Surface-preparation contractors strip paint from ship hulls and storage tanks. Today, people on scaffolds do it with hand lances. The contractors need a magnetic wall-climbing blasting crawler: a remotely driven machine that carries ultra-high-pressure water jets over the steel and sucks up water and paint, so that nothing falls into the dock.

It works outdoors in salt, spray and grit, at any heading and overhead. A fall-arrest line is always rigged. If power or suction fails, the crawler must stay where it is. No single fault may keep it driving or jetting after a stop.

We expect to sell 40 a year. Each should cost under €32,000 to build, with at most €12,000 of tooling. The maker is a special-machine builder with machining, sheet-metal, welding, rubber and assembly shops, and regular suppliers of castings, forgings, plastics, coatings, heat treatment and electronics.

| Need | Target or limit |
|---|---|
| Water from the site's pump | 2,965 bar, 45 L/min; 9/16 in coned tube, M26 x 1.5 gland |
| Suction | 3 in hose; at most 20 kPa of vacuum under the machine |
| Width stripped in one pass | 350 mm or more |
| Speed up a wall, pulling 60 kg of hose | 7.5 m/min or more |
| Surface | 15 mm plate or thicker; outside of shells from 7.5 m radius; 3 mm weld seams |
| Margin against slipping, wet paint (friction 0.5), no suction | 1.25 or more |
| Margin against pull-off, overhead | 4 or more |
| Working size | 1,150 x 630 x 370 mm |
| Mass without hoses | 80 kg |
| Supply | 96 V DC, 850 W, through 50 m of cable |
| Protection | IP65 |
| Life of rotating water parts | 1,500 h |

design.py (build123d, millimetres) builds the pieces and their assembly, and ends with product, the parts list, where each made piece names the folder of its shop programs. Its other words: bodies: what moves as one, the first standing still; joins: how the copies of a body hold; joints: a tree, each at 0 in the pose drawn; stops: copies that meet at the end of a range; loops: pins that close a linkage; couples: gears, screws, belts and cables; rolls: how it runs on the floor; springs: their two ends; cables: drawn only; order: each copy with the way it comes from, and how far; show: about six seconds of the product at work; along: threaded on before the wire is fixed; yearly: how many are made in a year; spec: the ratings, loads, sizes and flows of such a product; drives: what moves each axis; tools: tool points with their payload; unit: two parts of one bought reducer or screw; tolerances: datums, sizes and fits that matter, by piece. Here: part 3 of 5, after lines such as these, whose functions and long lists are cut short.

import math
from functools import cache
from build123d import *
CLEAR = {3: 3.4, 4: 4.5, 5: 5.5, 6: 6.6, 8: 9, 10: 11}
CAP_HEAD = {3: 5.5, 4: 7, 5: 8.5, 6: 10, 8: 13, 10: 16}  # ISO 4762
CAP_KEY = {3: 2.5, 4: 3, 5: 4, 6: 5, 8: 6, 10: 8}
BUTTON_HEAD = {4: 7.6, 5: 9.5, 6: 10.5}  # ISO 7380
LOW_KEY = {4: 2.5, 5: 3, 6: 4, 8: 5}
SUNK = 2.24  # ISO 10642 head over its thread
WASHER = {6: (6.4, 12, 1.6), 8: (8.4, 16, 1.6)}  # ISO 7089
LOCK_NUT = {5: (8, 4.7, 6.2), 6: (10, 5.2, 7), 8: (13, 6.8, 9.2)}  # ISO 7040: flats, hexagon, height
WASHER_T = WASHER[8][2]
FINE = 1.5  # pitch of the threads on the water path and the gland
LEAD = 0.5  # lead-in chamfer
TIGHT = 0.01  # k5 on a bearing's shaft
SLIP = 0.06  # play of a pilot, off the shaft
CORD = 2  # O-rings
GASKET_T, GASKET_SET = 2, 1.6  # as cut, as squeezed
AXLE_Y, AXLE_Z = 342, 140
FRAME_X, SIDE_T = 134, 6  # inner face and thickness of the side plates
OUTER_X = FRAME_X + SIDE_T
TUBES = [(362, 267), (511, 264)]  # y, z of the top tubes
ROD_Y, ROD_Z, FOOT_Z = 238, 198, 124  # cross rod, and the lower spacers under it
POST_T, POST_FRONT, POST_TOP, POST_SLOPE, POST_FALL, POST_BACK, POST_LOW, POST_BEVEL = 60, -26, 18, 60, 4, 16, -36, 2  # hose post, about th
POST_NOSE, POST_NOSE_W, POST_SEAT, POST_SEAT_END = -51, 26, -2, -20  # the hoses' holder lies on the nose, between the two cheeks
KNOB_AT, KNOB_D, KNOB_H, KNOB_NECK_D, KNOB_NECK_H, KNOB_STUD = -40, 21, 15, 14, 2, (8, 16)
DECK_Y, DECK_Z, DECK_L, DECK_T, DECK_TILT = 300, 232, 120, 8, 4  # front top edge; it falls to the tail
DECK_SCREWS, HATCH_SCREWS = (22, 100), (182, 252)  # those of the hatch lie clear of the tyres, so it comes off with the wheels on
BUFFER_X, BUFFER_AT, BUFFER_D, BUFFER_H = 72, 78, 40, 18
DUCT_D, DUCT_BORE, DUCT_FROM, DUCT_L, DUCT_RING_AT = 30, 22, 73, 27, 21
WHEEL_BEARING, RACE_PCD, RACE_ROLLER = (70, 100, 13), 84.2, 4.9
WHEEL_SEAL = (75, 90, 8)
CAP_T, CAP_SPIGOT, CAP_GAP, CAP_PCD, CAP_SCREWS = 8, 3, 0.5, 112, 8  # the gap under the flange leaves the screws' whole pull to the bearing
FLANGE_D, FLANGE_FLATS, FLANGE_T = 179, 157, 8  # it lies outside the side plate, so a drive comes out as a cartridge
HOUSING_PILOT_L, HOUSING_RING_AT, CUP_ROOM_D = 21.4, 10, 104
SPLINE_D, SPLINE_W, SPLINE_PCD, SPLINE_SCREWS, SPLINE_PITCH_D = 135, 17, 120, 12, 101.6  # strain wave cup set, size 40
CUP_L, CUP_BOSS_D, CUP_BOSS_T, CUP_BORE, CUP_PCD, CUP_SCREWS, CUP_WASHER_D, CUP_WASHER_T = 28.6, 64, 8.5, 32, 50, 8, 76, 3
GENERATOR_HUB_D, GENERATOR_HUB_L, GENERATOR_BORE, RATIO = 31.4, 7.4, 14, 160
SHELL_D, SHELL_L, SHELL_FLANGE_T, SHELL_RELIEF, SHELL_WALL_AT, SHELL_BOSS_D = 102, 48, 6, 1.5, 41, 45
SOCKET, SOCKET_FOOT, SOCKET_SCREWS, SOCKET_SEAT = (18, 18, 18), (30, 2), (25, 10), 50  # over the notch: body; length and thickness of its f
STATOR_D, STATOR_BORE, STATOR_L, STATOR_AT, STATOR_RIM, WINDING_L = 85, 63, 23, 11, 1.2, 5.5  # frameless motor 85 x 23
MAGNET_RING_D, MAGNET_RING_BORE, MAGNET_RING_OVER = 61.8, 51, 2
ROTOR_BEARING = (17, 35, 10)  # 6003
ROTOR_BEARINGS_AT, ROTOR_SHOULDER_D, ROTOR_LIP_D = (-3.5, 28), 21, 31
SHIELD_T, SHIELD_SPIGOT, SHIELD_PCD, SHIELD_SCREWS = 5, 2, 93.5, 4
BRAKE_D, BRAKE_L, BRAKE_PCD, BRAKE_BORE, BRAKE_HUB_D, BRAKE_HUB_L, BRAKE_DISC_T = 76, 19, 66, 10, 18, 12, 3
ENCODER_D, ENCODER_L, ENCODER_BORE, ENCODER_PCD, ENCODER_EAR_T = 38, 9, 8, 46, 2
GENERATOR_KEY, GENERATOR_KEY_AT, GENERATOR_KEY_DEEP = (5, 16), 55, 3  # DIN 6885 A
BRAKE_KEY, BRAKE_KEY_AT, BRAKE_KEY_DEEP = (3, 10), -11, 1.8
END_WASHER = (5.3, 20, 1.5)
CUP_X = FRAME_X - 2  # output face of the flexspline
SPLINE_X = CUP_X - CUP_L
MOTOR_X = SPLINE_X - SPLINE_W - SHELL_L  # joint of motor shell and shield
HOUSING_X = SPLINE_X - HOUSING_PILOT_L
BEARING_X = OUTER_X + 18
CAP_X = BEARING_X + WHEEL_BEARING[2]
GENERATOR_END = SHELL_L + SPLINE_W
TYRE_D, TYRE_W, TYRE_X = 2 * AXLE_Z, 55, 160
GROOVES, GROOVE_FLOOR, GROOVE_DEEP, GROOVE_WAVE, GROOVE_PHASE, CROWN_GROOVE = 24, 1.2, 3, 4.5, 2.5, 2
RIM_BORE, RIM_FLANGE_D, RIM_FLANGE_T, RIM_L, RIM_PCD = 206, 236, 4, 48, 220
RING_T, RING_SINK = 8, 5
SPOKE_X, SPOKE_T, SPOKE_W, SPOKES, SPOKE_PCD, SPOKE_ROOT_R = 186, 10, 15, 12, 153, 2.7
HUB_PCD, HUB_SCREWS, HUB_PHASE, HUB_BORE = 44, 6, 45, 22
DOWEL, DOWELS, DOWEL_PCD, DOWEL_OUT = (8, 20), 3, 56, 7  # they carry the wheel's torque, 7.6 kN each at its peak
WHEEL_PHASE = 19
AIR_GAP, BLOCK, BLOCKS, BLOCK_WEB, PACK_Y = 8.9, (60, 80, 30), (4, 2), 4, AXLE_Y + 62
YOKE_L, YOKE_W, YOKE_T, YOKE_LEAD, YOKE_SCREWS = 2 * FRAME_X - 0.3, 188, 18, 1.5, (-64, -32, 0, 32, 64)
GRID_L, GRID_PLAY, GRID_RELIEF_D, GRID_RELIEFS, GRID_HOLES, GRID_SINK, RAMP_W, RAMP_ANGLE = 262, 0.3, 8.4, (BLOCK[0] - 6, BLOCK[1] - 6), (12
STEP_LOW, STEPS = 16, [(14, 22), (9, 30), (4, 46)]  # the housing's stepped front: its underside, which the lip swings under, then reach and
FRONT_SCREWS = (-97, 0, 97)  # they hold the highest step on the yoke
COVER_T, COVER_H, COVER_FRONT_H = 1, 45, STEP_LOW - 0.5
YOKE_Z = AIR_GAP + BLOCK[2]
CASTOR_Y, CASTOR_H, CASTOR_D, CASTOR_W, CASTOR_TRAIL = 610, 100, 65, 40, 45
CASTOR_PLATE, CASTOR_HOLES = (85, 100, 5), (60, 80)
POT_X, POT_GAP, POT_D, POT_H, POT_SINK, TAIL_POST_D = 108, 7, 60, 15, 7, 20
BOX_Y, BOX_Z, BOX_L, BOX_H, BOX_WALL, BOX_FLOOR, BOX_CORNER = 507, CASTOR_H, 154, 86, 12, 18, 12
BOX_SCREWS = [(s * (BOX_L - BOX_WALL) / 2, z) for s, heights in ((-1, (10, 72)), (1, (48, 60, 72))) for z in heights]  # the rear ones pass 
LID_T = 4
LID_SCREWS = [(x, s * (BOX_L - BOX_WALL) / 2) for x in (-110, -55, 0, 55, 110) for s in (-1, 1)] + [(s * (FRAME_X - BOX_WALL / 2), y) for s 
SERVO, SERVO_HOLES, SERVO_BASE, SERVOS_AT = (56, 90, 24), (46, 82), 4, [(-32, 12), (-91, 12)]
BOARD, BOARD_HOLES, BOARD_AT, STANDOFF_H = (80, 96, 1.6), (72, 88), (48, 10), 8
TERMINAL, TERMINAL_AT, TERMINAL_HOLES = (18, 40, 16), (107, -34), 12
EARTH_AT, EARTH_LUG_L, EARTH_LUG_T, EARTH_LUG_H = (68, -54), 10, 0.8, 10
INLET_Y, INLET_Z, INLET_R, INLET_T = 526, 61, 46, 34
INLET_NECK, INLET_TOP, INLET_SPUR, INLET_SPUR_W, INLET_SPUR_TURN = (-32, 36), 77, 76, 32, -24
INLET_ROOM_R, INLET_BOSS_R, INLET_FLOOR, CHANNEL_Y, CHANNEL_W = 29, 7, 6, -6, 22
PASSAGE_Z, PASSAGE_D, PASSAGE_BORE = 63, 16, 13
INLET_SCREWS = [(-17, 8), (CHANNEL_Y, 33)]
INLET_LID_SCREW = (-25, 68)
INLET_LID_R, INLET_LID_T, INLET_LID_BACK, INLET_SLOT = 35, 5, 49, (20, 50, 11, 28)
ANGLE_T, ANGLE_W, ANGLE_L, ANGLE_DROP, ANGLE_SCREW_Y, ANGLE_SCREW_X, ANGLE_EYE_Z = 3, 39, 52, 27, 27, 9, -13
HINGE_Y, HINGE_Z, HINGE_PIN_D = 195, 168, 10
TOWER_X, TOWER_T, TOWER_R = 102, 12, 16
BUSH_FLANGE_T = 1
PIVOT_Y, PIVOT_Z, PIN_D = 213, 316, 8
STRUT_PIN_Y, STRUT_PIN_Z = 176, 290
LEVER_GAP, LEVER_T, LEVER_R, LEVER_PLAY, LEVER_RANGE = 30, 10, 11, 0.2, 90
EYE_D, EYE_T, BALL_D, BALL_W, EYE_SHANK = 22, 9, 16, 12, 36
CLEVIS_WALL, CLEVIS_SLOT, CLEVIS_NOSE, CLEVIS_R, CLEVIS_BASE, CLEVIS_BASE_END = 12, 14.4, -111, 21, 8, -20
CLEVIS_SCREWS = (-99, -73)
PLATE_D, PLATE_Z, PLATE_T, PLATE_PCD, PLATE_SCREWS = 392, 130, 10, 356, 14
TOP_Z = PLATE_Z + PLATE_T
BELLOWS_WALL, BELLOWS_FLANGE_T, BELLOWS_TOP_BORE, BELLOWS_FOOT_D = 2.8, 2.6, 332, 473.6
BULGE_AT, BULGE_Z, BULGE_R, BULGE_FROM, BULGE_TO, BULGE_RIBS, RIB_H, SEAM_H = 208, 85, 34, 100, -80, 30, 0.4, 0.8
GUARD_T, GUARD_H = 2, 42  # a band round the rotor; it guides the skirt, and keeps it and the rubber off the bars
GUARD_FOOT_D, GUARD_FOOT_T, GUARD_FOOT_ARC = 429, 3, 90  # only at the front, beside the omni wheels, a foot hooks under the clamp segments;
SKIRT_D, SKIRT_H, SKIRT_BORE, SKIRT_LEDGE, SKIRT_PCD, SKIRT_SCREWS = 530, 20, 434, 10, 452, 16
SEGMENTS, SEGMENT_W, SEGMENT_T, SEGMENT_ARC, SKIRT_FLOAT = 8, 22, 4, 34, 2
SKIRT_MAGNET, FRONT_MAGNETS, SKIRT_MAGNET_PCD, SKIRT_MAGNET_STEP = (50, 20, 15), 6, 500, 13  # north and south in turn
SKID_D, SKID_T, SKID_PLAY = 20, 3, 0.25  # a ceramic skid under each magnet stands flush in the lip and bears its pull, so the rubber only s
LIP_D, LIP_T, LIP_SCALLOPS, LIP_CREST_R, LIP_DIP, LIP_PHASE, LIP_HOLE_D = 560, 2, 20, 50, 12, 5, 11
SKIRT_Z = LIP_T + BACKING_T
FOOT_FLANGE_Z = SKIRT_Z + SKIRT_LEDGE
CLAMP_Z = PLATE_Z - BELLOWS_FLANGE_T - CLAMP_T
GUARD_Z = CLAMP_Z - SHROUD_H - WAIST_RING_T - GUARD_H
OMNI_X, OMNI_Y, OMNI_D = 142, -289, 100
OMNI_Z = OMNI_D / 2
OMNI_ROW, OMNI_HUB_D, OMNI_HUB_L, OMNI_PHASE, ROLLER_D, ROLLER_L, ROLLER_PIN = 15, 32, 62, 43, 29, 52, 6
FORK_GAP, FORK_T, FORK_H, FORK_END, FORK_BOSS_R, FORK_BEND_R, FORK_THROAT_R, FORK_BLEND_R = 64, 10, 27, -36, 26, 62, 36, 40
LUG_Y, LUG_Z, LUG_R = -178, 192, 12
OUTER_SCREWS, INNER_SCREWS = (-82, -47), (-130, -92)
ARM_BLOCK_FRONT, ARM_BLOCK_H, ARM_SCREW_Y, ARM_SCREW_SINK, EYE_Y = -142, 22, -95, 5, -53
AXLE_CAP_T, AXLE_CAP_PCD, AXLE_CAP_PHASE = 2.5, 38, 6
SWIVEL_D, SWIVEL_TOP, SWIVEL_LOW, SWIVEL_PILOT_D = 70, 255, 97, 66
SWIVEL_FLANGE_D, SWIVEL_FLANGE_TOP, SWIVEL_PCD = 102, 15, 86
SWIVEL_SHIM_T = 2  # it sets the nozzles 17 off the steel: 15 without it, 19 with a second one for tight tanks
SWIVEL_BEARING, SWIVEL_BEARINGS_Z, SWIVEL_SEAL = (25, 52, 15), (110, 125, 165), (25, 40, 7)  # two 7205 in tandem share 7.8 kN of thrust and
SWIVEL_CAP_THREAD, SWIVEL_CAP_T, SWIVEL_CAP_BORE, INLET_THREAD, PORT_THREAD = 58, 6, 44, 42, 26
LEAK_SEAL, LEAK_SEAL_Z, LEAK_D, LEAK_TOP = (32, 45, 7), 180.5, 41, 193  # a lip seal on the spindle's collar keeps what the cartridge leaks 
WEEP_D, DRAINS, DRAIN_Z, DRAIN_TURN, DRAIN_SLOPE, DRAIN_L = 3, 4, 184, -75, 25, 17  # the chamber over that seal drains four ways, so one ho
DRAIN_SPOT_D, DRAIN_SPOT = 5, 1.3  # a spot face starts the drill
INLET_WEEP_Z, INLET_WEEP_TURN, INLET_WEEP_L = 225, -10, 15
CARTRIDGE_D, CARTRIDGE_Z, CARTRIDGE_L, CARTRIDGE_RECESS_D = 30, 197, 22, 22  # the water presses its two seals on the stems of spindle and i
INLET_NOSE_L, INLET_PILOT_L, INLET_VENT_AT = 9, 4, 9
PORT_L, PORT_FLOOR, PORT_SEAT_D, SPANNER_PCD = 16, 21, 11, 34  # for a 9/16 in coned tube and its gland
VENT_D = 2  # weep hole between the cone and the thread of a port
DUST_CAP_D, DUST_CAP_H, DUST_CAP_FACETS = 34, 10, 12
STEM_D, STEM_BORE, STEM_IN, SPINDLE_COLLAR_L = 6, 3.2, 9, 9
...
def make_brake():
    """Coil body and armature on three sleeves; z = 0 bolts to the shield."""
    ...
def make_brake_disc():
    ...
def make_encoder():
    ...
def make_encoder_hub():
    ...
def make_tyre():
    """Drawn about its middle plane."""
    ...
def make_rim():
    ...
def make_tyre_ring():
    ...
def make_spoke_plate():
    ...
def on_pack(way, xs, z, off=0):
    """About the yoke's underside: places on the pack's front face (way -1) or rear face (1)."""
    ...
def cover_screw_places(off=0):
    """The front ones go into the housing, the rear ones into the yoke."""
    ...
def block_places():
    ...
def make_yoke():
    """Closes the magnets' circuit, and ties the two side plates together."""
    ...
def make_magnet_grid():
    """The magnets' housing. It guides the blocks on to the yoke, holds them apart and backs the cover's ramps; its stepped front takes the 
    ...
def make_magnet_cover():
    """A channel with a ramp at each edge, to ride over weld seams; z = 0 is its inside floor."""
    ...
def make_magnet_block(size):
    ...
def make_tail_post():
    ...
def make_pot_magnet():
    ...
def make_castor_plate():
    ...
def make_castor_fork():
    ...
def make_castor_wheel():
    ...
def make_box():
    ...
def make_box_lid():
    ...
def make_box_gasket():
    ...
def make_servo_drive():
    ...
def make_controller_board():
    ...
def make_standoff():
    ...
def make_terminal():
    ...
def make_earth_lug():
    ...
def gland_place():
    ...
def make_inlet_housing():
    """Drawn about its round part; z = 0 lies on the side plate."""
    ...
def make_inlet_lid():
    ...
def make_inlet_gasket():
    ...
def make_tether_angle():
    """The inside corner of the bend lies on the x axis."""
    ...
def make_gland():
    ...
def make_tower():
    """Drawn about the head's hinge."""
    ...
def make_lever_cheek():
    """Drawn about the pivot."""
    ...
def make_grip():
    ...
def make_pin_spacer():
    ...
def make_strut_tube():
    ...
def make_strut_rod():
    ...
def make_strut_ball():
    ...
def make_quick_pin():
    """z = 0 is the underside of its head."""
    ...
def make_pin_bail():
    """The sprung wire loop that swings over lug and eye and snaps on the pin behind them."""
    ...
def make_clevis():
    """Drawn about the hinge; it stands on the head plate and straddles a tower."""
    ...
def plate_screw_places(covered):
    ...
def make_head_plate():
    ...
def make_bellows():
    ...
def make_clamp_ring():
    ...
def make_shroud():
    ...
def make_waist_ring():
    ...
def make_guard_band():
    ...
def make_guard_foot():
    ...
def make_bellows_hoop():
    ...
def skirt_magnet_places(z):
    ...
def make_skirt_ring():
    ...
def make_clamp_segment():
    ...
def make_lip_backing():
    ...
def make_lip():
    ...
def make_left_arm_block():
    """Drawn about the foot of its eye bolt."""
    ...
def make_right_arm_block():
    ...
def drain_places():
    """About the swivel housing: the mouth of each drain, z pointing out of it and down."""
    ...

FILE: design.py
def make_swivel_housing():
    """z = 0 lies on the head plate, under the shim."""
    low, top, seat, shoulder = SWIVEL_LOW - TOP_Z, SWIVEL_TOP - TOP_Z, SWIVEL_BEARINGS_Z[0] - TOP_Z - 1, SWIVEL_BEARINGS_Z[2] + SWIVEL_BEARING[2] - TOP_Z
    pocket, relief, pilot, bore = CARTRIDGE_Z - TOP_Z, CARTRIDGE_Z + CARTRIDGE_L + INLET_PILOT_L - TOP_Z, SWIVEL_PILOT_D - SLIP, SWIVEL_BEARING[1]
    chamber = LEAK_SEAL_Z + LEAK_SEAL[2] - TOP_Z
    with BuildPart() as housing:
        revolve(half_section((SWIVEL_CAP_THREAD, low), (pilot, low, LEAD), (pilot, SWIVEL_SHIM_T), (SWIVEL_FLANGE_D, SWIVEL_SHIM_T, LEAD), (SWIVEL_FLANGE_D, SWIVEL_FLANGE_TOP, 1), (SWIVEL_D, SWIVEL_FLANGE_TOP),
                             (SWIVEL_D, top, 1), (INLET_THREAD, top), (INLET_THREAD, relief + 4), (INLET_THREAD + 0.4, relief + 4), (INLET_THREAD + 0.4, relief), (CARTRIDGE_D, relief, LEAD), (CARTRIDGE_D, pocket),
                             (STEM_D + 2, pocket), (STEM_D + 2, LEAK_TOP - TOP_Z), (LEAK_D, LEAK_TOP - TOP_Z), (LEAK_D, chamber), (LEAK_SEAL[1], chamber), (LEAK_SEAL[1], shoulder, LEAD), (bore, shoulder),
                             (bore, seat, LEAD), (SWIVEL_CAP_THREAD + 0.4, seat), (SWIVEL_CAP_THREAD + 0.4, seat - 3), (SWIVEL_CAP_THREAD, seat - 3)), Axis.Z)
        with PolarLocations(SWIVEL_PCD / 2, 4):
            Hole(CLEAR[6] / 2)
        with Locations(*drain_places()):
            blind(WEEP_D, DRAIN_L)
            with Locations((0, 0, -DRAIN_SPOT)):
                Cylinder(DRAIN_SPOT_D / 2, DRAIN_SPOT_D, align=UP, mode=Mode.SUBTRACT)
        with Locations(Rot(0, 0, INLET_WEEP_TURN) * facing((SWIVEL_D / 2, 0, INLET_WEEP_Z - TOP_Z), (1, 0, 0))):
            blind(WEEP_D, INLET_WEEP_L)
    return housing.part


def make_swivel_shim():
    with BuildPart() as shim:
        Cylinder(SWIVEL_FLANGE_D / 2, SWIVEL_SHIM_T, align=UP)
        Hole(SWIVEL_PILOT_D / 2 + 0.25)
        with PolarLocations(SWIVEL_PCD / 2, 4):
            Hole(CLEAR[6] / 2)
    return shim.part


def make_swivel_cap():
    """Screws into the housing from below, and clamps the outer rings and the copper sleeve; z = 0 is the housing's end."""
    nose, thread, seal = SWIVEL_BEARINGS_Z[0] - SWIVEL_LOW, SWIVEL_CAP_THREAD, SWIVEL_SEAL[2] - SWIVEL_CAP_T
    with BuildPart() as cap:
        revolve(half_section((SWIVEL_SEAL[1], -SWIVEL_CAP_T, LEAD), (SWIVEL_PILOT_D - 1, -SWIVEL_CAP_T, LEAD), (SWIVEL_PILOT_D - 1, -0.5), (thread - 2.4, -0.5), (thread - 2.4, 2.5), (thread, 2.5), (thread, nose - 3, 1),
                             (SWIVEL_BEARING[1] - 1, nose - 3), (SWIVEL_BEARING[1] - 1, nose, 0.3), (SWIVEL_CAP_BORE, nose), (SWIVEL_CAP_BORE, seal + 3), (SWIVEL_SEAL[1] - 6, seal + 3), (SWIVEL_SEAL[1] - 6, seal),
                             (SWIVEL_SEAL[1], seal)), Axis.Z)
        with Locations(*[Pos(0, 0, -SWIVEL_CAP_T) * p * FLIP for p in circle(SWIVEL_BEARING[1], 2)]):
            blind(4, 4)  # for a pin spanner
    return cap.part


def make_swivel_inlet():
    """Its stem enters the cartridge's upper seal; z = 0 is the top of the swivel."""
    low, floor, nose = CARTRIDGE_Z + CARTRIDGE_L - SWIVEL_TOP, -PORT_FLOOR, CARTRIDGE_D - SLIP
    with BuildPart() as inlet:
        revolve(half_section((STEM_BORE, low - STEM_IN), (STEM_D, low - STEM_IN, 0.3), (STEM_D, low), (nose, low, LEAD), (nose, low + INLET_NOSE_L), (INLET_THREAD, low + INLET_NOSE_L, 1),
                             (INLET_THREAD, 0, 1), (PORT_THREAD, 0), (PORT_THREAD, -PORT_L), (PORT_THREAD - FINE, -PORT_L), (PORT_THREAD - FINE, floor), (STEM_BORE, floor)), Axis.Z)
        with Locations((0, 0, floor)):
            coned(PORT_SEAT_D, STEM_BORE)
        with PolarLocations(SPANNER_PCD / 2, 2):
            blind(4, 5)  # for a pin spanner
        with Locations((0, INLET_VENT_AT, floor)):  # port and upper seal weep into the housing's groove
            blind(VENT_D, floor - low)
        with Locations(facing((0, nose / 2, INLET_WEEP_Z - SWIVEL_TOP), (0, 1, 0))):
            blind(WEEP_D, nose / 2 - INLET_VENT_AT + VENT_D)
    return inlet.part


def make_spindle():
    """z = 0 lies in the floor of the hub's port."""
    base, d = HUB_TOP - HUB_FLOOR, SWIVEL_BEARING[0] + TIGHT
    clip, collar, top, neck = SWIVEL_BEARINGS_Z[0] - base, SWIVEL_BEARINGS_Z[2] + SWIVEL_BEARING[2] - base, STEM_TOP - base, 4 + SPINDLE_THREAD_L
    root = SPINDLE_THREAD - 2.4
    cone = male_cone(HUB_SEAT_D, SPINDLE_TIP_D, root)
    with BuildPart() as spindle:
        revolve(half_section((0, cone[0][1]), *cone, (root, 4), (SPINDLE_THREAD, 5.2), (SPINDLE_THREAD, neck), (root, neck),
                             (root, neck + 3), (d, neck + 3, 1), (d, clip - CIRCLIP[2]), (CIRCLIP[0], clip - CIRCLIP[2]), (CIRCLIP[0], clip), (d, clip), (d, collar), (LEAK_SEAL[0], collar),
                             (LEAK_SEAL[0], collar + SPINDLE_COLLAR_L, 1), (STEM_D, collar + SPINDLE_COLLAR_L), (STEM_D, top, 0.3), (0, top)), Axis.Z)
        Hole(STEM_BORE / 2)
        with Locations(Pos(0, 0, cone[0][1]) * FLIP):
            drilled(SPINDLE_BORE, SPINDLE_BORE_L, 140)
        with Locations(*[(s * (SPINDLE_FLATS / 2 + 5), 0, sum(SPINDLE_FLATS_Z) / 2 - base) for s in (-1, 1)]):
            Box(10, d, SPINDLE_FLATS_Z[1] - SPINDLE_FLATS_Z[0], mode=Mode.SUBTRACT)
    return spindle.part


def make_magnet_cage():
    """The magnets' back iron; its lands pass the thrust on from inner ring to inner ring."""
    with BuildPart() as cage:
        Cylinder(CAGE_LAND_D / 2, CAGE_L, align=UP)
        with BuildSketch(Plane.XY.offset(CAGE_LAND_L)):
            RegularPolygon(CAGE_FLATS / 2, CAGE_POLES, major_radius=False)
        extrude(amount=CAGE_L - 2 * CAGE_LAND_L)
        revolve(half_section((0, 0), (SWIVEL_BEARING[0] + 0.65, 0), (SWIVEL_BEARING[0] + 0.05, 0.3), (SWIVEL_BEARING[0] + 0.05, CAGE_L - 0.3), (SWIVEL_BEARING[0] + 0.65, CAGE_L), (0, CAGE_L)), Axis.Z,
                mode=Mode.SUBTRACT)
    return cage.part


@cache
def make_cage_magnet():
    with BuildPart() as magnet:
        Box(*CAGE_MAGNET)
        chamfer(magnet.edges(), 0.2)
    return magnet.part


def make_copper_sleeve():
    length, d, bore = COPPER_L, SWIVEL_BEARING[1] + COPPER_PRESS, SWIVEL_BEARING[1] - 2 * COPPER_T
    with BuildPart() as sleeve:
        revolve(half_section((bore, 0), (d, 0, 0.3), (d, length, 0.3), (bore, length)), Axis.Z)
    return sleeve.part


def make_seal_cartridge():
    """The two stems have one size, so the water doesn't push it either way."""
    d, bore, room, top = CARTRIDGE_D - 0.05, STEM_D + 0.02, STEM_IN + 1, CARTRIDGE_L
    with BuildPart() as cartridge:
        revolve(half_section((bore, 0, 0.3), (d, 0, LEAD), (d, top, LEAD), (CARTRIDGE_RECESS_D, top), (CARTRIDGE_RECESS_D, top - 1), (bore, top - 1, 0.3), (bore, top - room), (STEM_BORE, top - room),
                             (STEM_BORE, room), (bore, room)), Axis.Z)
    return cartridge.part


def make_dust_cap():
    with BuildPart() as cap:
        revolve(half_section((0, -2), (PORT_THREAD - 6, -2), (PORT_THREAD - 6, -10), (PORT_THREAD, -10, 1), (PORT_THREAD, 0), (DUST_CAP_D, 0), (DUST_CAP_D, DUST_CAP_H, 1), (0, DUST_CAP_H)), Axis.Z)
        with BuildSketch():
            RegularPolygon(DUST_CAP_D / 2 - 0.5, DUST_CAP_FACETS, major_radius=False)
        extrude(amount=DUST_CAP_H, both=True, mode=Mode.INTERSECT)
    return cap.part


def bar_places():
    """About the hub: the floor of each port, z pointing out along the bar and x down; the long pair first."""
    return [Rot(0, 0, turn) * Plane((BAR_FLOOR, 0, 0), (0, 0, -1), (1, 0, 0)).location for turn in (0, 180, 90, 270)]


def make_rotor_hub():
    """z = 0 lies in the plane of the bars."""
    top, floor = HUB_TOP - BAR_Z, HUB_TOP - HUB_FLOOR - BAR_Z
    with BuildPart() as hub:
        revolve(half_section((0, -HUB_H / 2), (HUB_D, -HUB_H / 2, 1), (HUB_D, HUB_H / 2, 1), (HUB_NECK_D, HUB_H / 2), (HUB_NECK_D, top, 1), (SPINDLE_THREAD, top), (SPINDLE_THREAD, floor + 3),
                             (SPINDLE_THREAD - FINE, floor + 3), (SPINDLE_THREAD - FINE, floor), (HUB_SEAT_D, floor), (HUB_WAY_D, floor - (HUB_SEAT_D - HUB_WAY_D) / 2 / CONE), (HUB_WAY_D, HUB_BALL_Z),
                             (0, HUB_BALL_Z)), Axis.Z)
        with Locations((0, 0, HUB_BALL_Z)):
            Sphere(HUB_WAY_D / 2, mode=Mode.SUBTRACT)
        Box(HUB_FLATS, HUB_FLATS, 4 * top, mode=Mode.INTERSECT)
        with Locations(*[Pos(0, 0, -HUB_H / 2) * p * FLIP for p in circle(HUB_PIN_PCD, 4, 45)]):
            blind(*HUB_PIN_HOLE)  # for the pin spanner that tightens it on the spindle
        with Locations(*[Pos(0, 0, -HUB_H / 2) * p * FLIP for p in circle(2 * HUB_VENT_AT, 4)]):
            blind(VENT_D, HUB_H / 2)
        with Locations(Rot(0, 0, NECK_VENT_TURN) * facing((HUB_NECK_D / 2, 0, floor + 1.5), (1, 0, 0))):
            blind(VENT_D, HUB_NECK_D / 2)
        with Locations(*bar_places()):
            blind(BAR_BORE, BAR_FLOOR)
            coned(BAR_SEAT_D, BAR_BORE)
            Cylinder((PORT_THREAD - FINE) / 2, HUB_D, align=UP, mode=Mode.SUBTRACT)
            with Locations((0, 0, 2 * FINE)):
                Cylinder(PORT_THREAD / 2, HUB_D, align=UP, mode=Mode.SUBTRACT)
    return hub.part


def nozzle_places(jets):
    """About a bar: the face of each nozzle's port, z along its jet."""
    cants = [NOZZLE_CANT if at == LONG_JETS[0] else 0 for at in jets]
    return [Pos(0, 0, at - BAR_Z * math.tan(math.radians(cant))) * Rot(0, 90 - cant, 0) * Pos(0, 0, CANT_FACE if cant else BAR_FLAT) for at, cant in zip(jets, cants)]


def keeper_seat():
    """About a bar: the middle of the flat on its back, which lies level when the jets have their tilt."""
    return Rot(0, 0, -BAR_TILT) * Plane((-BAR_FLAT, 0, KEEPER_PCD / 2 - BAR_FLOOR), (0, 0, 1), (-1, 0, 0)).location


def spray_bar(jets, end):
    """z = 0 lies in the floor of its port; the nozzles point along x."""
    root, relief = BAR_NECK_D - 2.4, BAR_THREAD_L + 4
    cone = male_cone(BAR_SEAT_D, BAR_TIP_D, root)
    with BuildPart() as bar:
        revolve(half_section((BAR_BORE, cone[0][1]), *cone, (BAR_NECK_D, 3.5), (BAR_NECK_D, BAR_THREAD_L), (root, BAR_THREAD_L), (root, relief), (BAR_NECK_D, relief), (BAR_NECK_D, BAR_NECK_L),
                             (BAR_D, BAR_NECK_L + (BAR_D - BAR_NECK_D) / 2), (BAR_D, end, 4), (BAR_BORE, end)), Axis.Z)
        with Locations((BAR_FLAT, 0, BAR_FLAT_FROM)):
            Box(BAR_D, BAR_D, end, align=(Align.MIN, Align.CENTER, Align.MIN), mode=Mode.SUBTRACT)
        with Locations(keeper_seat()):
            Box(KEEPER_W + 4, BAR_D, BAR_D, align=UP, mode=Mode.SUBTRACT)
            tapped(4, 5.5)
        with Locations(*nozzle_places(jets)):
            Cylinder(CANT_FACE_D / 2, BAR_D, align=UP, mode=Mode.SUBTRACT)
            blind(NOZZLE_D, NOZZLE_TAP_L)
            blind(NOZZLE_D - NOZZLE_PITCH, NOZZLE_FLOOR)
            blind(NOZZLE_WAY_D, NOZZLE_WAY_L)
            with Locations((0, 0, -NOZZLE_FLOOR)):
                coned(NOZZLE_SEAT_D, NOZZLE_WAY_D)
        with Locations((0, 0, end)):
            blind(BAR_PLUG_D, BAR_PLUG_L + 1.5 * BAR_PLUG_PITCH)
            blind(BAR_PLUG_D - BAR_PLUG_PITCH, BAR_PLUG_SEAT)
        with Locations(facing((0, BAR_D / 2, end - PLUG_VENT_AT), (0, 1, 0))):
            blind(VENT_D, BAR_D / 2)
    return bar.part


@cache
def make_long_spray_bar():
    return spray_bar(LONG_JETS, LONG_BAR_L)


@cache
def make_short_spray_bar():
    return spray_bar(SHORT_JETS, SHORT_BAR_L)


def make_bar_keeper():
    with BuildPart() as ring:
        Cylinder((KEEPER_PCD + KEEPER_W) / 2, KEEPER_T, align=UP)
        Hole((KEEPER_PCD - KEEPER_W) / 2)
        with PolarLocations(KEEPER_PCD / 2, 4):
            Hole(CLEAR[4] / 2)
    return ring.part


@cache
def make_bar_gland():
    """Presses the collar, and with it the bar's cone, into the port; z = 0 lies in the port's floor."""
    end, collar = BAR_GLAND_AT + BAR_GLAND_L, COLLAR_AT + COLLAR_L
    with BuildPart() as gland:
        revolve(half_section((COLLAR_D + 0.2, BAR_GLAND_AT), (PORT_THREAD, BAR_GLAND_AT, 1), (PORT_THREAD, end), (BAR_NECK_D + 0.2, end), (BAR_NECK_D + 0.2, collar), (COLLAR_D + 0.2, collar)), Axis.Z)
        extrude(hexagon(BAR_GLAND_FLATS, end), -BAR_GLAND_HEX)
        Hole(BAR_NECK_D / 2 + 0.1)
    return gland.part


@cache
def make_bar_plug():
    """Its 60 degree cone seals on the edge of the bar's bore."""
    with BuildPart() as plug:
        revolve(half_section((0, 0), (BAR_PLUG_D, 0), (BAR_PLUG_D, -BAR_PLUG_L, 0.5), (BAR_BORE + 1.5, -BAR_PLUG_L), (BAR_BORE + 1.5, 0.75 / CONE - BAR_PLUG_SEAT), (BAR_BORE - 1, -0.5 / CONE - BAR_PLUG_SEAT),
                             (0, -0.5 / CONE - BAR_PLUG_SEAT)), Axis.Z)
        extrude(hexagon(BAR_PLUG_D / 2, 0), -BAR_PLUG_L / 2, mode=Mode.SUBTRACT)
    return plug.part


@cache
def make_nozzle():
    """z = 0 is the face of its port."""
    nose = NOZZLE_SEAT_D + 0.2
    cone = [(d, z - NOZZLE_FLOOR) for d, z in male_cone(NOZZLE_SEAT_D, NOZZLE_TIP_D, nose)]
    with BuildPart() as nozzle:
        extrude(hexagon(8, 0.5), 4)
        revolve(half_section((0, cone[0][1]), *cone, (nose, -NOZZLE_L), (NOZZLE_D, -NOZZLE_L), (NOZZLE_D, 0.5), (0, 0.5)), Axis.Z)
        revolve(half_section((0, cone[0][1]), (NOZZLE_WAY_D, cone[0][1]), (NOZZLE_WAY_D, 1), (0.8, 2), (0.8, 4.5), (0, 4.5)), Axis.Z, mode=Mode.SUBTRACT)  # the sapphire's bore of 0.33 is drawn wider
    return nozzle.part


# ================================================================ relief valve and suction stub
def make_valve_body():
    top, pilot = VALVE_H + BRIDGE_H, VALVE_PORT_D - 0.1
    with BuildPart() as body:
        revolve(half_section((VALVE_BORE, -PORT_PILOT), (pilot, -PORT_PILOT, LEAD), (pilot, 0), (VALVE_FLANGE_D, 0, LEAD), (VALVE_FLANGE_D, VALVE_FLANGE_T, 1), (VALVE_D, VALVE_FLANGE_T), (VALVE_D, VALVE_H, 2.5),
                             (BRIDGE_FOOT_D, VALVE_H), (BRIDGE_TOP_D, top), (0, top), (0, VALVE_H - VALVE_LID_T), (VALVE_BORE, VALVE_H - VALVE_LID_T)), Axis.Z)
        with Locations(*[(s * (VALVE_D + BRIDGE_W) / 2, 0, VALVE_H) for s in SIDES]):
            Box(VALVE_D, VALVE_D, BRIDGE_H, align=UP, mode=Mode.SUBTRACT)
        with BuildSketch(Plane.XY.offset(VALVE_H)) as windows:
            Circle(VALVE_MOUTH_D / 2)
            Rectangle(BRIDGE_W, VALVE_D, mode=Mode.SUBTRACT)
            fillet(windows.vertices(), 5.5)
        extrude(amount=-VALVE_LID_T, mode=Mode.SUBTRACT)
        Hole(STEM_HOLE_D / 2)
        with PolarLocations(VALVE_PCD / 2, 4):
            Hole(CLEAR[4] / 2)
    return body.part


def make_valve_disc():
    """z = 0 is its top, which carries the seat ring."""
    bore, end = GUIDE_D + 0.2, -DISC_T - DISC_HUB_L
    with BuildPart() as disc:
        revolve(half_section((bore, 0), (DISC_D, 0), (DISC_D, -DISC_T, LEAD), (DISC_HUB_D, -DISC_T), (DISC_HUB_D, end, LEAD), (bore, end)), Axis.Z)
    return disc.part


def make_valve_seat():
    return make_ring(DISC_HUB_D, DISC_D, GASKET_T)


def make_valve_spring():
    return make_ring(SPRING_D - 2 * SPRING_WIRE, SPRING_D, SPRING_L)


def make_suction_stub():
    pilot = STUB_PORT_D - 0.1
    with BuildPart() as stub:
        revolve(half_section((STUB_BORE, -PORT_PILOT), (pilot, -PORT_PILOT, LEAD), (pilot, 0), (STUB_FLANGE_D, 0, LEAD), (STUB_FLANGE_D, STUB_FLANGE_T, LEAD), (STUB_FOOT_D, STUB_FLANGE_T), (STUB_FOOT_D, STUB_FOOT_H),
                             (STUB_D, STUB_FOOT_H + 1), (STUB_D, STUB_H, 0.8), (STUB_BORE, STUB_H, LEAD)), Axis.Z)
        with Locations(*[(0, 0, STUB_H - (k + 1) * STUB_RIB_STEP) for k in range(STUB_RIBS)]):
            add(make_ring(STUB_D - 1.4, STUB_D + 1, STUB_RIB_STEP / 2), mode=Mode.SUBTRACT)
        with PolarLocations(STUB_PCD / 2, 4, 45):
            Hole(CLEAR[5] / 2)
    return stub.part


# ================================================================ standard parts
@cache
def make_ring(bore, d, height):
    """Washers, plain bushes and sleeves."""
    with BuildPart() as ring:
        Cylinder(d / 2, height, align=UP)
        Hole(bore / 2)
    return ring.part


def hexagon(flats, z):
    with BuildSketch(Plane.XY.offset(z)) as socket:
        RegularPolygon(flats / 2, 6, major_radius=False)
    return socket.sketch


@cache
def make_cap_screw(d, length):
    with BuildPart() as screw:
        revolve(half_section((0, -length), (d, -length, 0.5), (d, 0), (CAP_HEAD[d], 0), (CAP_HEAD[d], d, 0.08 * d), (0, d)), Axis.Z)
        extrude(hexagon(CAP_KEY[d], d), -0.55 * d, mode=Mode.SUBTRACT)
    return screw.part


@cache
def make_button_screw(d, length):
    head, high = BUTTON_HEAD[d], 0.55 * d
    with BuildPart() as screw:
        revolve(half_section((0, -length), (d, -length, 0.5), (d, 0), (head, 0), (head, 0.15 * high), (0.9 * head, 0.4 * high), (0.68 * head, 0.8 * high), (0.48 * head, high), (0, high)), Axis.Z)
        extrude(hexagon(LOW_KEY[d], high), -0.6 * high, mode=Mode.SUBTRACT)
    return screw.part


@cache
def make_sunk_screw(d, length):
    with BuildPart() as screw:
        revolve(half_section((0, -length), (d, -length, 0.5), (d, (1 - SUNK) * d / 2), (SUNK * d, 0), (0, 0)), Axis.Z)
        extrude(hexagon(LOW_KEY[d], 0), -0.4 * d, mode=Mode.SUBTRACT)
    return screw.part


@cache
def make_shoulder_screw(d, length, thread, thread_length):
    """ISO 7379."""
    head, high, end = CAP_HEAD[8] + 1.5 * (d - 8), 0.7 * d, -length - thread_length
    with BuildPart() as screw:
        revolve(half_section((0, end), (thread, end, 0.5), (thread, -length), (d - 0.03, -length), (d - 0.03, 0), (head, 0), (head, high, 0.6), (0, high)), Axis.Z)
        extrude(hexagon(d / 2, high), -high / 2, mode=Mode.SUBTRACT)
    return screw.part


@cache
def make_lock_nut(d):
    flats, body, height = LOCK_NUT[d]
    with BuildPart() as nut:
        extrude(hexagon(flats, 0), body)
        revolve(half_section((0, body), (0.94 * flats, body), (0.8 * flats, height), (0, height)), Axis.Z)
        Hole(d / 2)
    return nut.part


def make_eye_bolt(d, length, outer, inner, collar):
    wire = (outer - inner) / 2
    with BuildPart() as bolt:
        revolve(half_section((0, -length), (d, -length, 0.6), (d, 0), (collar, 0), (collar, 0.35 * wire), (0.56 * wire, 0.8 * wire), (0, 0.8 * wire)), Axis.Z)
        with Locations(Pos(0, 0, outer / 2 + 0.1) * Rot(90, 0, 0)):
            Torus((outer - wire) / 2, wire / 2)
    return bolt.part


@cache
def make_inner_ring(bore, d, width):
    with BuildPart() as ring:
        revolve(half_section((bore, 0, 0.4), (bore + 0.32 * (d - bore), 0), (bore + 0.32 * (d - bore), width), (bore, width, 0.4)), Axis.Z)
    return ring.part


@cache
def make_outer_ring(bore, d, width):
    """With its balls and seals."""
    inner, rim = bore + 0.32 * (d - bore) + 0.1, d - 0.3 * (d - bore)
    with BuildPart() as ring:
        revolve(half_section((inner, 0.3), (rim, 0.3), (rim, 0), (d, 0, 0.4), (d, width, 0.4), (rim, width), (rim, width - 0.3), (inner, width - 0.3)), Axis.Z)
    return ring.part


def make_shaft_seal(bore, d, width):
    """Type AS; z = 0 is the air side."""
    with BuildPart() as seal:
        revolve(half_section((bore + 3, 0), (d, 0, 0.6), (d, width, 0.6), (d - 4, width), (d - 4, 2), (bore + 4.4, 2), (bore + 4.4, width - 0.4), (bore + 3, width - 0.4), (bore, 0.72 * width), (bore + 2.8, 2),
                             (bore, 0.7), (bore, 0.3)), Axis.Z)
    return seal.part


def make_o_ring(bore):
    with BuildPart() as ring:
        Torus((bore + CORD) / 2, CORD / 2)
    return ring.part


@cache
def make_flanged_bush():
    with BuildPart() as bush:
        revolve(half_section((HINGE_PIN_D + 0.04, -6), (HINGE_PIN_D + 2, -6, 0.4), (HINGE_PIN_D + 2, 0), (18, 0), (18, BUSH_FLANGE_T), (HINGE_PIN_D + 0.04, BUSH_FLANGE_T)), Axis.Z)
    return bush.part


def make_circlip():
    with BuildPart() as clip:
        with BuildSketch():
            with Locations((0, 0.6)):
                Circle(CIRCLIP[0] / 2 + 2.4)
            with Locations((0, -CIRCLIP[0] / 2 - 1.5)):
                RectangleRounded(12, 5, 1)
            Circle(CIRCLIP[0] / 2, mode=Mode.SUBTRACT)
            Rectangle(4, CIRCLIP[0], align=(Align.CENTER, Align.MAX), mode=Mode.SUBTRACT)
        extrude(amount=CIRCLIP[1])
    return clip.part


def make_rubber_buffer():
    with BuildPart() as buffer:
        revolve(half_section((0, -DECK_T), (8, -DECK_T, 0.6), (8, 0), (BUFFER_D, 0), (BUFFER_D, BUFFER_H, 2), (0, BUFFER_H)), Axis.Z)
    return buffer.part


@cache
def make_plug(d, length, edge=0.2):
    """Dowels, skids and blanking plugs."""
    with BuildPart() as plug:
        revolve(half_section((0, 0), (d, 0, edge), (d, length, edge), (0, length)), Axis.Z)
    return plug.part


# ================================================================ places
SIDES = (1, -1)  # left, right
INLET = across(OUTER_X, INLET_Y, INLET_Z)
ANGLE = Pos(OUTER_X + ANGLE_W / 2, INLET_Y + INLET_LID_BACK, INLET_Z + INLET_TOP)
BOX = Pos(0, BOX_Y, BOX_Z)
CASTOR = Pos(0, CASTOR_Y, CASTOR_H) * Rot(0, 0, -90)
ROTOR = Pos(0, 0, BAR_Z)
OMNIS = [across(s * OMNI_X, OMNI_Y, OMNI_Z, 1, OMNI_PHASE) for s in SIDES]
YOKE = Pos(0, PACK_Y, YOKE_Z)
BARS = [ROTOR * p * Rot(0, 0, BAR_TILT) for p in bar_places()]
JETS = list(zip(BARS, (LONG_JETS, LONG_JETS, SHORT_JETS, SHORT_JETS), (LONG_BAR_L, LONG_BAR_L, SHORT_BAR_L, SHORT_BAR_L)))
STRUT_ENDS = [(Vector(s * TOWER_X, STRUT_PIN_Y, STRUT_PIN_Z), Vector(s * STRUT_X, LUG_Y, LUG_Z)) for s in SIDES]
QUICK_PINS = [across(x, LUG_Y, LUG_Z) for x in (OMNI_X - FORK_GAP / 2 - FORK_T, -STRUT_X - BALL_W / 2)]


def strut_place(start, end):
    way = (end - start).normalized()
    return Plane(start, way, Vector(1, 0, 0) - way * way.X).location


def motor(side, z=0):
    return on_axle(side, MOTOR_X + z)


def wheel(side, x):
    return on_axle(side, x, side * WHEEL_PHASE)


def both(place, part):
    """A copy on each side; place is a function of the side."""
    return [place(s) * part for s in SIDES]


def rings(place, pattern, part):
    """A pattern of copies on each side."""
    return [place(s) * p * part for s in SIDES for p in pattern]


def faces(x, half, *points):
    """Both faces of a pair of plates on each side, each looking away from the pair's middle."""
    return [across(s * x + w * half, y, z, w) for s in SIDES for y, z in points for w in (s, -s)]


def side_screws(points, part):
    return [across(s * OUTER_X, y, z, s) * part for s in SIDES for y, z in points]


if __name__ == "__main__":
    washer6, washer8 = make_ring(*WASHER[6]), make_ring(*WASHER[8])
    eye_bolt, fork_face, lever_face, clevis_face = make_eye_bolt(8, 13, 36, 20, 20), FORK_GAP / 2 + FORK_T, LEVER_GAP / 2 + LEVER_T, CLEVIS_SLOT / 2 + CLEVIS_WALL
    lever_pins = [(PIVOT_Y, PIVOT_Z), (STRUT_PIN_Y, STRUT_PIN_Z)]
    lid_face, lid_z = INLET_T + GASKET_SET + INLET_LID_T, BOX_H + GASKET_SET
    cap_places = [across(s * OMNI_X + w * fork_face, OMNI_Y, OMNI_Z, w, w * AXLE_CAP_PHASE) for s in SIDES for w in (s, -s)]

    arm_screws = [across(s * (OMNI_X + w * fork_face), y, TOP_Z + ARM_BLOCK_H / 2, s * w) for s in SIDES for w, ys in ((1, OUTER_SCREWS), (-1, INNER_SCREWS)) for y in ys]
    assembly = Compound(children=[
        *both(lambda s: across(s * (FRAME_X + SIDE_T / 2) - SIDE_T / 2, AXLE_Y, AXLE_Z), make_side_plate()),  # Side plate
        *[across(0, y, z) * make_top_tube() for y, z in TUBES],  # Top tube
        *[across(s * FRAME_X, y, z, s) * make_tube_plug() for s in SIDES for y, z in TUBES],  # Tube plug
        *side_screws([TUBES[0], (ROD_Y, ROD_Z), (ROD_Y, FOOT_Z)], washer8),  # Frame washer
        *side_screws([TUBES[0], (ROD_Y, ROD_Z)], Pos(0, 0, WASHER_T) * make_cap_screw(8, 20)),  # Frame screw
        *side_screws([(ROD_Y, FOOT_Z)], Pos(0, 0, WASHER_T) * make_cap_screw(8, 45)),  # Tower screw
        *side_screws([TUBES[1]], Rot(0, 0, 90) * make_eye_bolt(8, 20, 36, 20, 20)),  # Tail eye
        across(0, ROD_Y, ROD_Z) * make_cross_rod(),  # Cross rod-1
        across(0, ROD_Y, ROD_Z) * make_hose_post(),  # Hose post-1
        Pos(0, ROD_Y + KNOB_AT, ROD_Z + POST_SEAT) * make_hose_knob(),  # Hose knob-1
        *both(lambda s: across(s * POST_T / 2, ROD_Y, ROD_Z, s), make_cross_sleeve()),  # Cross sleeve
        *both(lambda s: across(s * (TOWER_X + TOWER_T / 2), ROD_Y, ROD_Z, s), make_tower_spacer()),  # Tower spacer
        *both(lambda s: across(s * (TOWER_X + TOWER_T / 2), ROD_Y, FOOT_Z, s), make_foot_spacer()),  # Foot spacer
        *both(lambda s: across(s * TOWER_X, HINGE_Y, HINGE_Z), make_tower()),  # Tower
        *[p * make_flanged_bush() for p in faces(TOWER_X, TOWER_T / 2, (HINGE_Y, HINGE_Z))],  # Hinge bush
        *both(lambda s: across(s * TOWER_X - TOWER_T / 2, PIVOT_Y, PIVOT_Z), make_ring(PIN_D + 0.04, PIN_D + 2, TOWER_T)),  # Lever bush
        DECK * make_deck(),  # Deck-1
        *side_screws(on_deck(DECK_SCREWS), make_cap_screw(4, 16)),  # Deck screw
        DECK * make_hatch(),  # Hatch-1
        *side_screws(on_deck(HATCH_SCREWS), make_cap_screw(4, 16)),  # Hatch screw
        *both(lambda s: DECK * Pos(s * BUFFER_X, BUFFER_AT, 0), make_rubber_buffer()),  # Hose rest
        across(0, AXLE_Y, AXLE_Z) * make_drum(),  # Drum-1
        facing((0, AXLE_Y + DUCT_FROM, AXLE_Z), (0, 1, 0)) * make_duct(),  # Duct-1
        facing((0, AXLE_Y + DUCT_FROM + DUCT_RING_AT, AXLE_Z), (0, 1, 0)) * make_o_ring(27),  # Duct O-ring-1
        *both(lambda s: on_axle(s, HOUSING_X), make_gear_housing()),  # Gear housing
        *both(lambda s: on_axle(s, FRAME_X - HOUSING_RING_AT), make_o_ring(150)),  # Drum O-ring
        *rings(lambda s: on_axle(s, OUTER_X + FLANGE_T), housing_screw_places(), make_cap_screw(6, 16)),  # Housing screw
        *both(lambda s: on_axle(s, BEARING_X), make_race(WHEEL_BEARING[0], -1)),  # Wheel bearing inner
        *both(lambda s: on_axle(s, BEARING_X), make_race(WHEEL_BEARING[1], 1)),  # Wheel bearing outer
        *both(lambda s: wheel(s, BEARING_X) * FLIP, make_shaft_nut()),  # Shaft nut
        *both(lambda s: on_axle(s, CAP_X), make_bearing_cap()),  # Bearing cap
        *both(lambda s: on_axle(s, CAP_X + CAP_SPIGOT + CAP_T) * FLIP, make_shaft_seal(*WHEEL_SEAL)),  # Wheel seal
        *rings(lambda s: on_axle(s, CAP_X + CAP_SPIGOT + CAP_T - 5), circle(CAP_PCD, CAP_SCREWS), make_cap_screw(4, 12)),  # Cap screw
        *both(lambda s: wheel(s, CUP_X), make_wheel_shaft()),  # Wheel shaft
        *rings(lambda s: wheel(s, SPOKE_X + DOWEL_OUT - DOWEL[1]), dowel_places(), make_plug(*DOWEL, 0.8)),  # Hub dowel
        *both(lambda s: wheel(s, SPLINE_X), make_flexspline()),  # Flexspline
        *both(lambda s: wheel(s, CUP_X - CUP_BOSS_T - CUP_WASHER_T), make_cup_washer()),  # Cup washer
        *rings(lambda s: wheel(s, CUP_X - CUP_BOSS_T - CUP_WASHER_T), circle(CUP_PCD, CUP_SCREWS), FLIP * make_cap_screw(10, 25)),  # Cup screw
        *both(lambda s: on_axle(s, SPLINE_X), make_circular_spline()),  # Circular spline
        *both(lambda s: on_axle(s, SPLINE_X), make_wave_generator()),  # Wave generator
        *rings(lambda s: motor(s, SHELL_L - SHELL_FLANGE_T), circle(SPLINE_PCD, SPLINE_SCREWS, 15), FLIP * make_cap_screw(6, 35)),  # Spline screw
        *both(motor, make_motor_shell()),  # Motor shell
        *both(motor, make_motor_shield()),  # Motor shield
        *rings(lambda s: motor(s, -SHIELD_T), circle(SHIELD_PCD, SHIELD_SCREWS, 45), FLIP * make_cap_screw(4, 12)),  # Shield screw
        *both(lambda s: motor(s, STATOR_AT), make_stator()),  # Motor stator
        *both(lambda s: motor(s, STATOR_AT - MAGNET_RING_OVER), make_magnet_ring()),  # Motor rotor
        *both(motor, make_rotor_shaft()),  # Rotor shaft
        *[motor(s, z) * make_inner_ring(*ROTOR_BEARING) for s in SIDES for z in ROTOR_BEARINGS_AT],  # Rotor bearing inner
        *[motor(s, z) * make_outer_ring(*ROTOR_BEARING) for s in SIDES for z in ROTOR_BEARINGS_AT],  # Rotor bearing outer
        *both(lambda s: motor(s) * key_place(GENERATOR_BORE, GENERATOR_KEY_AT), keyway(GENERATOR_KEY, GENERATOR_KEY_DEEP)),  # Generator key
        *both(lambda s: motor(s) * key_place(BRAKE_BORE, BRAKE_KEY_AT), keyway(BRAKE_KEY, BRAKE_KEY_DEEP)),  # Brake key
        *both(lambda s: motor(s, GENERATOR_END), make_ring(*END_WASHER)),  # Generator washer
        *both(lambda s: motor(s, GENERATOR_END + END_WASHER[2]), make_cap_screw(5, 10)),  # Generator screw
        *both(lambda s: motor(s, -SHIELD_T), make_brake()),  # Brake
        *both(lambda s: motor(s, -SHIELD_T), make_brake_disc()),  # Brake disc
        *rings(lambda s: motor(s, -SHIELD_T - BRAKE_L), circle(BRAKE_PCD, 3, 60), FLIP * make_cap_screw(4, 25)),  # Brake screw
        *both(lambda s: motor(s, -SHIELD_T - BRAKE_L), make_encoder()),  # Encoder
        *both(lambda s: motor(s, -SHIELD_T - BRAKE_L), make_encoder_hub()),  # Encoder hub
        *rings(lambda s: motor(s, -SHIELD_T - BRAKE_L - ENCODER_EAR_T), circle(ENCODER_PCD, 2, 90), FLIP * make_cap_screw(3, 6)),  # Encoder screw
        *both(motor, make_drive_socket()),  # Drive socket
        *rings(motor, socket_screw_places(SOCKET_FOOT[1]), make_cap_screw(3, 6)),  # Socket screw
        *both(lambda s: wheel(s, SPOKE_X), make_spoke_plate()),  # Spoke plate
        *both(lambda s: wheel(s, TYRE_X), make_rim()),  # Rim
        *both(lambda s: on_axle(s, TYRE_X + TYRE_W / 2, s * GROOVE_PHASE), make_tyre()),  # Tyre
        *both(lambda s: wheel(s, TYRE_X + RIM_L), make_tyre_ring()),  # Tyre ring
        *rings(lambda s: wheel(s, TYRE_X + RIM_L + RING_T - RING_SINK), circle(RIM_PCD, SPOKES), make_cap_screw(5, 12)),  # Tyre screw
        *rings(lambda s: wheel(s, SPOKE_X + SPOKE_T), circle(SPOKE_PCD, SPOKES), washer6),  # Spoke washer
        *rings(lambda s: wheel(s, SPOKE_X + SPOKE_T + WASHER_T), circle(SPOKE_PCD, SPOKES), make_cap_screw(6, 20)),  # Spoke screw
        *rings(lambda s: wheel(s, SPOKE_X + SPOKE_T), circle(HUB_PCD, HUB_SCREWS, HUB_PHASE), washer8),  # Hub washer
        *rings(lambda s: wheel(s, SPOKE_X + SPOKE_T + WASHER_T), circle(HUB_PCD, HUB_SCREWS, HUB_PHASE), make_cap_screw(8, 25)),  # Hub screw
        YOKE * make_yoke(),  # Yoke-1
        *side_screws([(PACK_Y + y, YOKE_Z + YOKE_T / 2) for y in YOKE_SCREWS], washer8),  # Yoke washer
        *side_screws([(PACK_Y + y, YOKE_Z + YOKE_T / 2) for y in YOKE_SCREWS], Pos(0, 0, WASHER_T) * make_cap_screw(8, 20)),  # Yoke screw
        Pos(0, PACK_Y, AIR_GAP) * make_magnet_grid(),  # Magnet grid-1
        *[YOKE * Pos(0, 0, YOKE_T - GRID_SINK) * p * make_cap_screw(4, 25) for p in grid(GRID_HOLES)],  # Grid screw
        *[YOKE * p * make_cap_screw(6, 12) for p in on_pack(-1, FRONT_SCREWS, YOKE_T / 2, STEPS[-1][0])],  # Step screw
        *[Pos(0, PACK_Y, AIR_GAP) * p * make_magnet_block(BLOCK) for p in block_places().locations],  # Magnet block
        Pos(0, PACK_Y, AIR_GAP) * make_magnet_cover(),  # Magnet cover-1
        *[YOKE * p * make_button_screw(4, 8) for p in cover_screw_places(COVER_T)],  # Cover screw
        BOX * make_box(),  # Box-1
        *side_screws([(BOX_Y + y, BOX_Z + z) for y, z in BOX_SCREWS], make_cap_screw(6, 16)),  # Box screw
        BOX * Pos(0, 0, BOX_H - (GASKET_T - GASKET_SET) / 2) * make_box_gasket(),  # Box gasket-1
        BOX * Pos(0, 0, lid_z) * make_box_lid(),  # Box lid-1
        *[BOX * Pos(x, y, lid_z + LID_T) * make_cap_screw(4, 12) for x, y in LID_SCREWS],  # Lid screw
        *[BOX * Pos(x, y, BOX_FLOOR) * make_servo_drive() for x, y in SERVOS_AT],  # Servo drive
        *[BOX * Pos(x, y, BOX_FLOOR + SERVO_BASE) * p * make_cap_screw(4, 10) for x, y in SERVOS_AT for p in grid(SERVO_HOLES)],  # Servo screw
        *[BOX * Pos(*BOARD_AT, BOX_FLOOR) * p * make_standoff() for p in grid(BOARD_HOLES)],  # Standoff
        BOX * Pos(*BOARD_AT, BOX_FLOOR + STANDOFF_H) * make_controller_board(),  # Controller board-1
        *[BOX * Pos(*BOARD_AT, BOX_FLOOR + STANDOFF_H + BOARD[2]) * p * make_cap_screw(3, 6) for p in grid(BOARD_HOLES)],  # Board screw
        BOX * Pos(*TERMINAL_AT, BOX_FLOOR) * make_terminal(),  # Terminal-1
        *[BOX * Pos(TERMINAL_AT[0], TERMINAL_AT[1] + s * TERMINAL_HOLES / 2, BOX_FLOOR + 4) * make_cap_screw(3, 10) for s in SIDES],  # Terminal screw
        BOX * Pos(*EARTH_AT, BOX_FLOOR) * make_earth_lug(),  # Earth lug-1
        BOX * Pos(*EARTH_AT, BOX_FLOOR + EARTH_LUG_T) * make_cap_screw(4, 8),  # Earth screw-1
        CASTOR * make_castor_plate(),  # Castor plate-1
        CASTOR * make_castor_fork(),  # Castor fork-1
        across(0, CASTOR_Y + CASTOR_TRAIL, CASTOR_D / 2) * make_castor_wheel(),  # Castor wheel-1
        *[CASTOR * Pos(0, 0, -CASTOR_PLATE[2]) * p * FLIP * make_cap_screw(8, 16) for p in grid(CASTOR_HOLES)],  # Castor screw
        *both(lambda s: Pos(s * POT_X, BOX_Y + (BOX_L - BOX_WALL) / 2, POT_GAP + POT_H), make_tail_post()),  # Tail post
        *both(lambda s: Pos(s * POT_X, BOX_Y + (BOX_L - BOX_WALL) / 2, POT_GAP), make_pot_magnet()),  # Tail magnet
        *both(lambda s: Pos(s * POT_X, BOX_Y + (BOX_L - BOX_WALL) / 2, POT_GAP + POT_SINK) * FLIP, make_cap_screw(6, 95)),  # Tail screw
        INLET * make_inlet_housing(),  # Inlet housing-1
        *[INLET * Pos(y, z, INLET_FLOOR) * make_cap_screw(6, 12) for y, z in INLET_SCREWS],  # Inlet screw
        INLET * Pos(CHANNEL_Y, PASSAGE_Z, -SIDE_T - BOX_WALL) * make_ring(PASSAGE_BORE, PASSAGE_D - 0.1, BOX_WALL + SIDE_T + INLET_FLOOR),  # Wire sleeve-1
        across(-OUTER_X, INLET_Y + CHANNEL_Y, INLET_Z + PASSAGE_Z) * make_plug(PASSAGE_D - 0.1, SIDE_T),  # Blanking plug-1
        INLET * Pos(0, 0, INLET_T - (GASKET_T - GASKET_SET) / 2) * make_inlet_gasket(),  # Inlet gasket-1
        INLET * Pos(0, 0, INLET_T + GASKET_SET) * make_inlet_lid(),  # Inlet lid-1
        INLET * Pos(0, 0, lid_face) * make_cap_screw(8, 20),  # Inlet lid screw-1
        INLET * Pos(*INLET_LID_SCREW, lid_face) * make_cap_screw(5, 16),  # Inlet neck screw-1
        INLET * gland_place() * make_gland(),  # Gland-1
        ANGLE * make_tether_angle(),  # Tether angle-1
        *both(lambda s: ANGLE * Pos(s * ANGLE_SCREW_X, ANGLE_SCREW_Y - INLET_LID_BACK, ANGLE_T), make_cap_screw(5, 12)),  # Angle screw
        ANGLE * Plane((ANGLE_SCREW_X, ANGLE_T, ANGLE_EYE_Z), (1, 0, 0), (0, 1, 0)).location * make_eye_bolt(5, 10, 18, 11, 10),  # Tether eye-1
        ANGLE * Plane((ANGLE_SCREW_X, 0, ANGLE_EYE_Z), (1, 0, 0), (0, -1, 0)).location * make_lock_nut(5),  # Tether nut-1
        *[p * make_lever_cheek() for p in [across(s * TOWER_X + w * (LEVER_GAP + LEVER_T) / 2, PIVOT_Y, PIVOT_Z) for s in SIDES for w in (s, -s)]],  # Lever cheek
        *both(lambda s: across(s * TOWER_X, GRIP_Y, GRIP_Z), make_grip()),  # Grip
        *both(lambda s: across(s * TOWER_X + lever_face, GRIP_Y, GRIP_Z), make_button_screw(5, 60)),  # Grip screw
        *both(lambda s: across(s * TOWER_X - lever_face, GRIP_Y, GRIP_Z, -1), make_lock_nut(5)),  # Grip nut
        *[p * make_pin_spacer() for p in faces(TOWER_X, BALL_W / 2 + LEVER_PLAY, *lever_pins)],  # Pin spacer
        *[across(s * (TOWER_X - lever_face), y, z, -s) * make_shoulder_screw(PIN_D, 2 * lever_face, 6, 11) for s in SIDES for y, z in lever_pins],  # Lever pin
        *[across(s * (TOWER_X + lever_face), y, z, s) * washer6 for s in SIDES for y, z in lever_pins],  # Lever washer
        *[across(s * (TOWER_X + lever_face + WASHER_T), y, z, s) * make_lock_nut(6) for s in SIDES for y, z in lever_pins],  # Lever nut
        *[strut_place(rear, front) * make_strut_tube() for rear, front in STRUT_ENDS],  # Strut tube
        *[strut_place(front, rear) * make_strut_rod() for rear, front in STRUT_ENDS],  # Strut rod
        *[across(*end) * make_strut_ball() for ends in STRUT_ENDS for end in ends],  # Strut ball
        *[p * make_quick_pin() for p in QUICK_PINS],  # Quick pin
        *[p * make_pin_bail() for p in QUICK_PINS],  # Pin bail
        Pos(0, 0, PLATE_Z) * make_head_plate(),  # Head plate-1
        *both(lambda s: across(s * TOWER_X, HINGE_Y, HINGE_Z), make_clevis()),  # Clevis
        *[Pos(s * TOWER_X, HINGE_Y + y, TOP_Z + CLEVIS_BASE) * make_cap_screw(8, 16) for s in SIDES for y in CLEVIS_SCREWS],  # Clevis screw
        *both(lambda s: across(s * (TOWER_X + clevis_face + WASHER_T), HINGE_Y, HINGE_Z, s), make_shoulder_screw(HINGE_PIN_D, 40, 8, 13)),  # Hinge pin
        *both(lambda s: across(s * (TOWER_X + clevis_face), HINGE_Y, HINGE_Z, s), make_ring(10.5, 18, WASHER_T)),  # Hinge shim
        *both(lambda s: across(s * (TOWER_X - clevis_face), HINGE_Y, HINGE_Z, -s), washer8),  # Hinge washer
        *both(lambda s: across(s * (TOWER_X - clevis_face - WASHER_T), HINGE_Y, HINGE_Z, -s), make_lock_nut(8)),  # Hinge nut
        Pos(0, 0, 0) * make_bellows(),  # Bellows-1
        Pos(0, 0, CLAMP_Z) * make_clamp_ring(),  # Clamp ring-1
        Pos(0, 0, CLAMP_Z) * make_shroud(),  # Shroud-1
        Pos(0, 0, GUARD_Z + GUARD_H) * make_waist_ring(),  # Waist ring-1
        Pos(0, 0, GUARD_Z) * make_guard_band(),  # Guard band-1
        Pos(0, 0, GUARD_Z) * Rot(0, 0, -90 - GUARD_FOOT_ARC / 2) * make_guard_foot(),  # Guard foot-1
        Pos(0, 0, BULGE_Z) * make_bellows_hoop(),  # Bellows hoop-1
        *[Pos(0, 0, TOP_Z) * p * make_button_screw(5, 20) for p in plate_screw_places(covered=False)],  # Bellows screw
        *[Pos(0, 0, TOP_Z) * p * make_sunk_screw(5, 20) for p in plate_screw_places(covered=True)],  # Bellows sunk screw
        Pos(0, 0, SKIRT_Z) * make_skirt_ring(),  # Skirt ring-1
        *[Pos(0, 0, FOOT_FLANGE_Z + BELLOWS_FLANGE_T) * p * make_clamp_segment() for p in circle(0, SEGMENTS)],  # Clamp segment
        *[p * make_magnet_block(SKIRT_MAGNET) for p in skirt_magnet_places(SKIRT_Z)],  # Skirt magnet
        Pos(0, 0, LIP_T) * make_lip_backing(),  # Lip backing-1
        Pos(0, 0, 0) * make_lip(),  # Lip-1
        *[p * make_plug(SKID_D, SKID_T, LEAD) for p in skirt_magnet_places(0)],  # Skid
        *[Pos(0, 0, LIP_T) * p * FLIP * make_sunk_screw(4, 20) for p in circle(SKIRT_PCD, SKIRT_SCREWS, 180 / SKIRT_SCREWS)],  # Skirt screw
        Pos(OMNI_X, EYE_Y, TOP_Z) * make_left_arm_block(),  # Left arm block-1
        Pos(-OMNI_X, EYE_Y, TOP_Z) * make_right_arm_block(),  # Right arm block-1
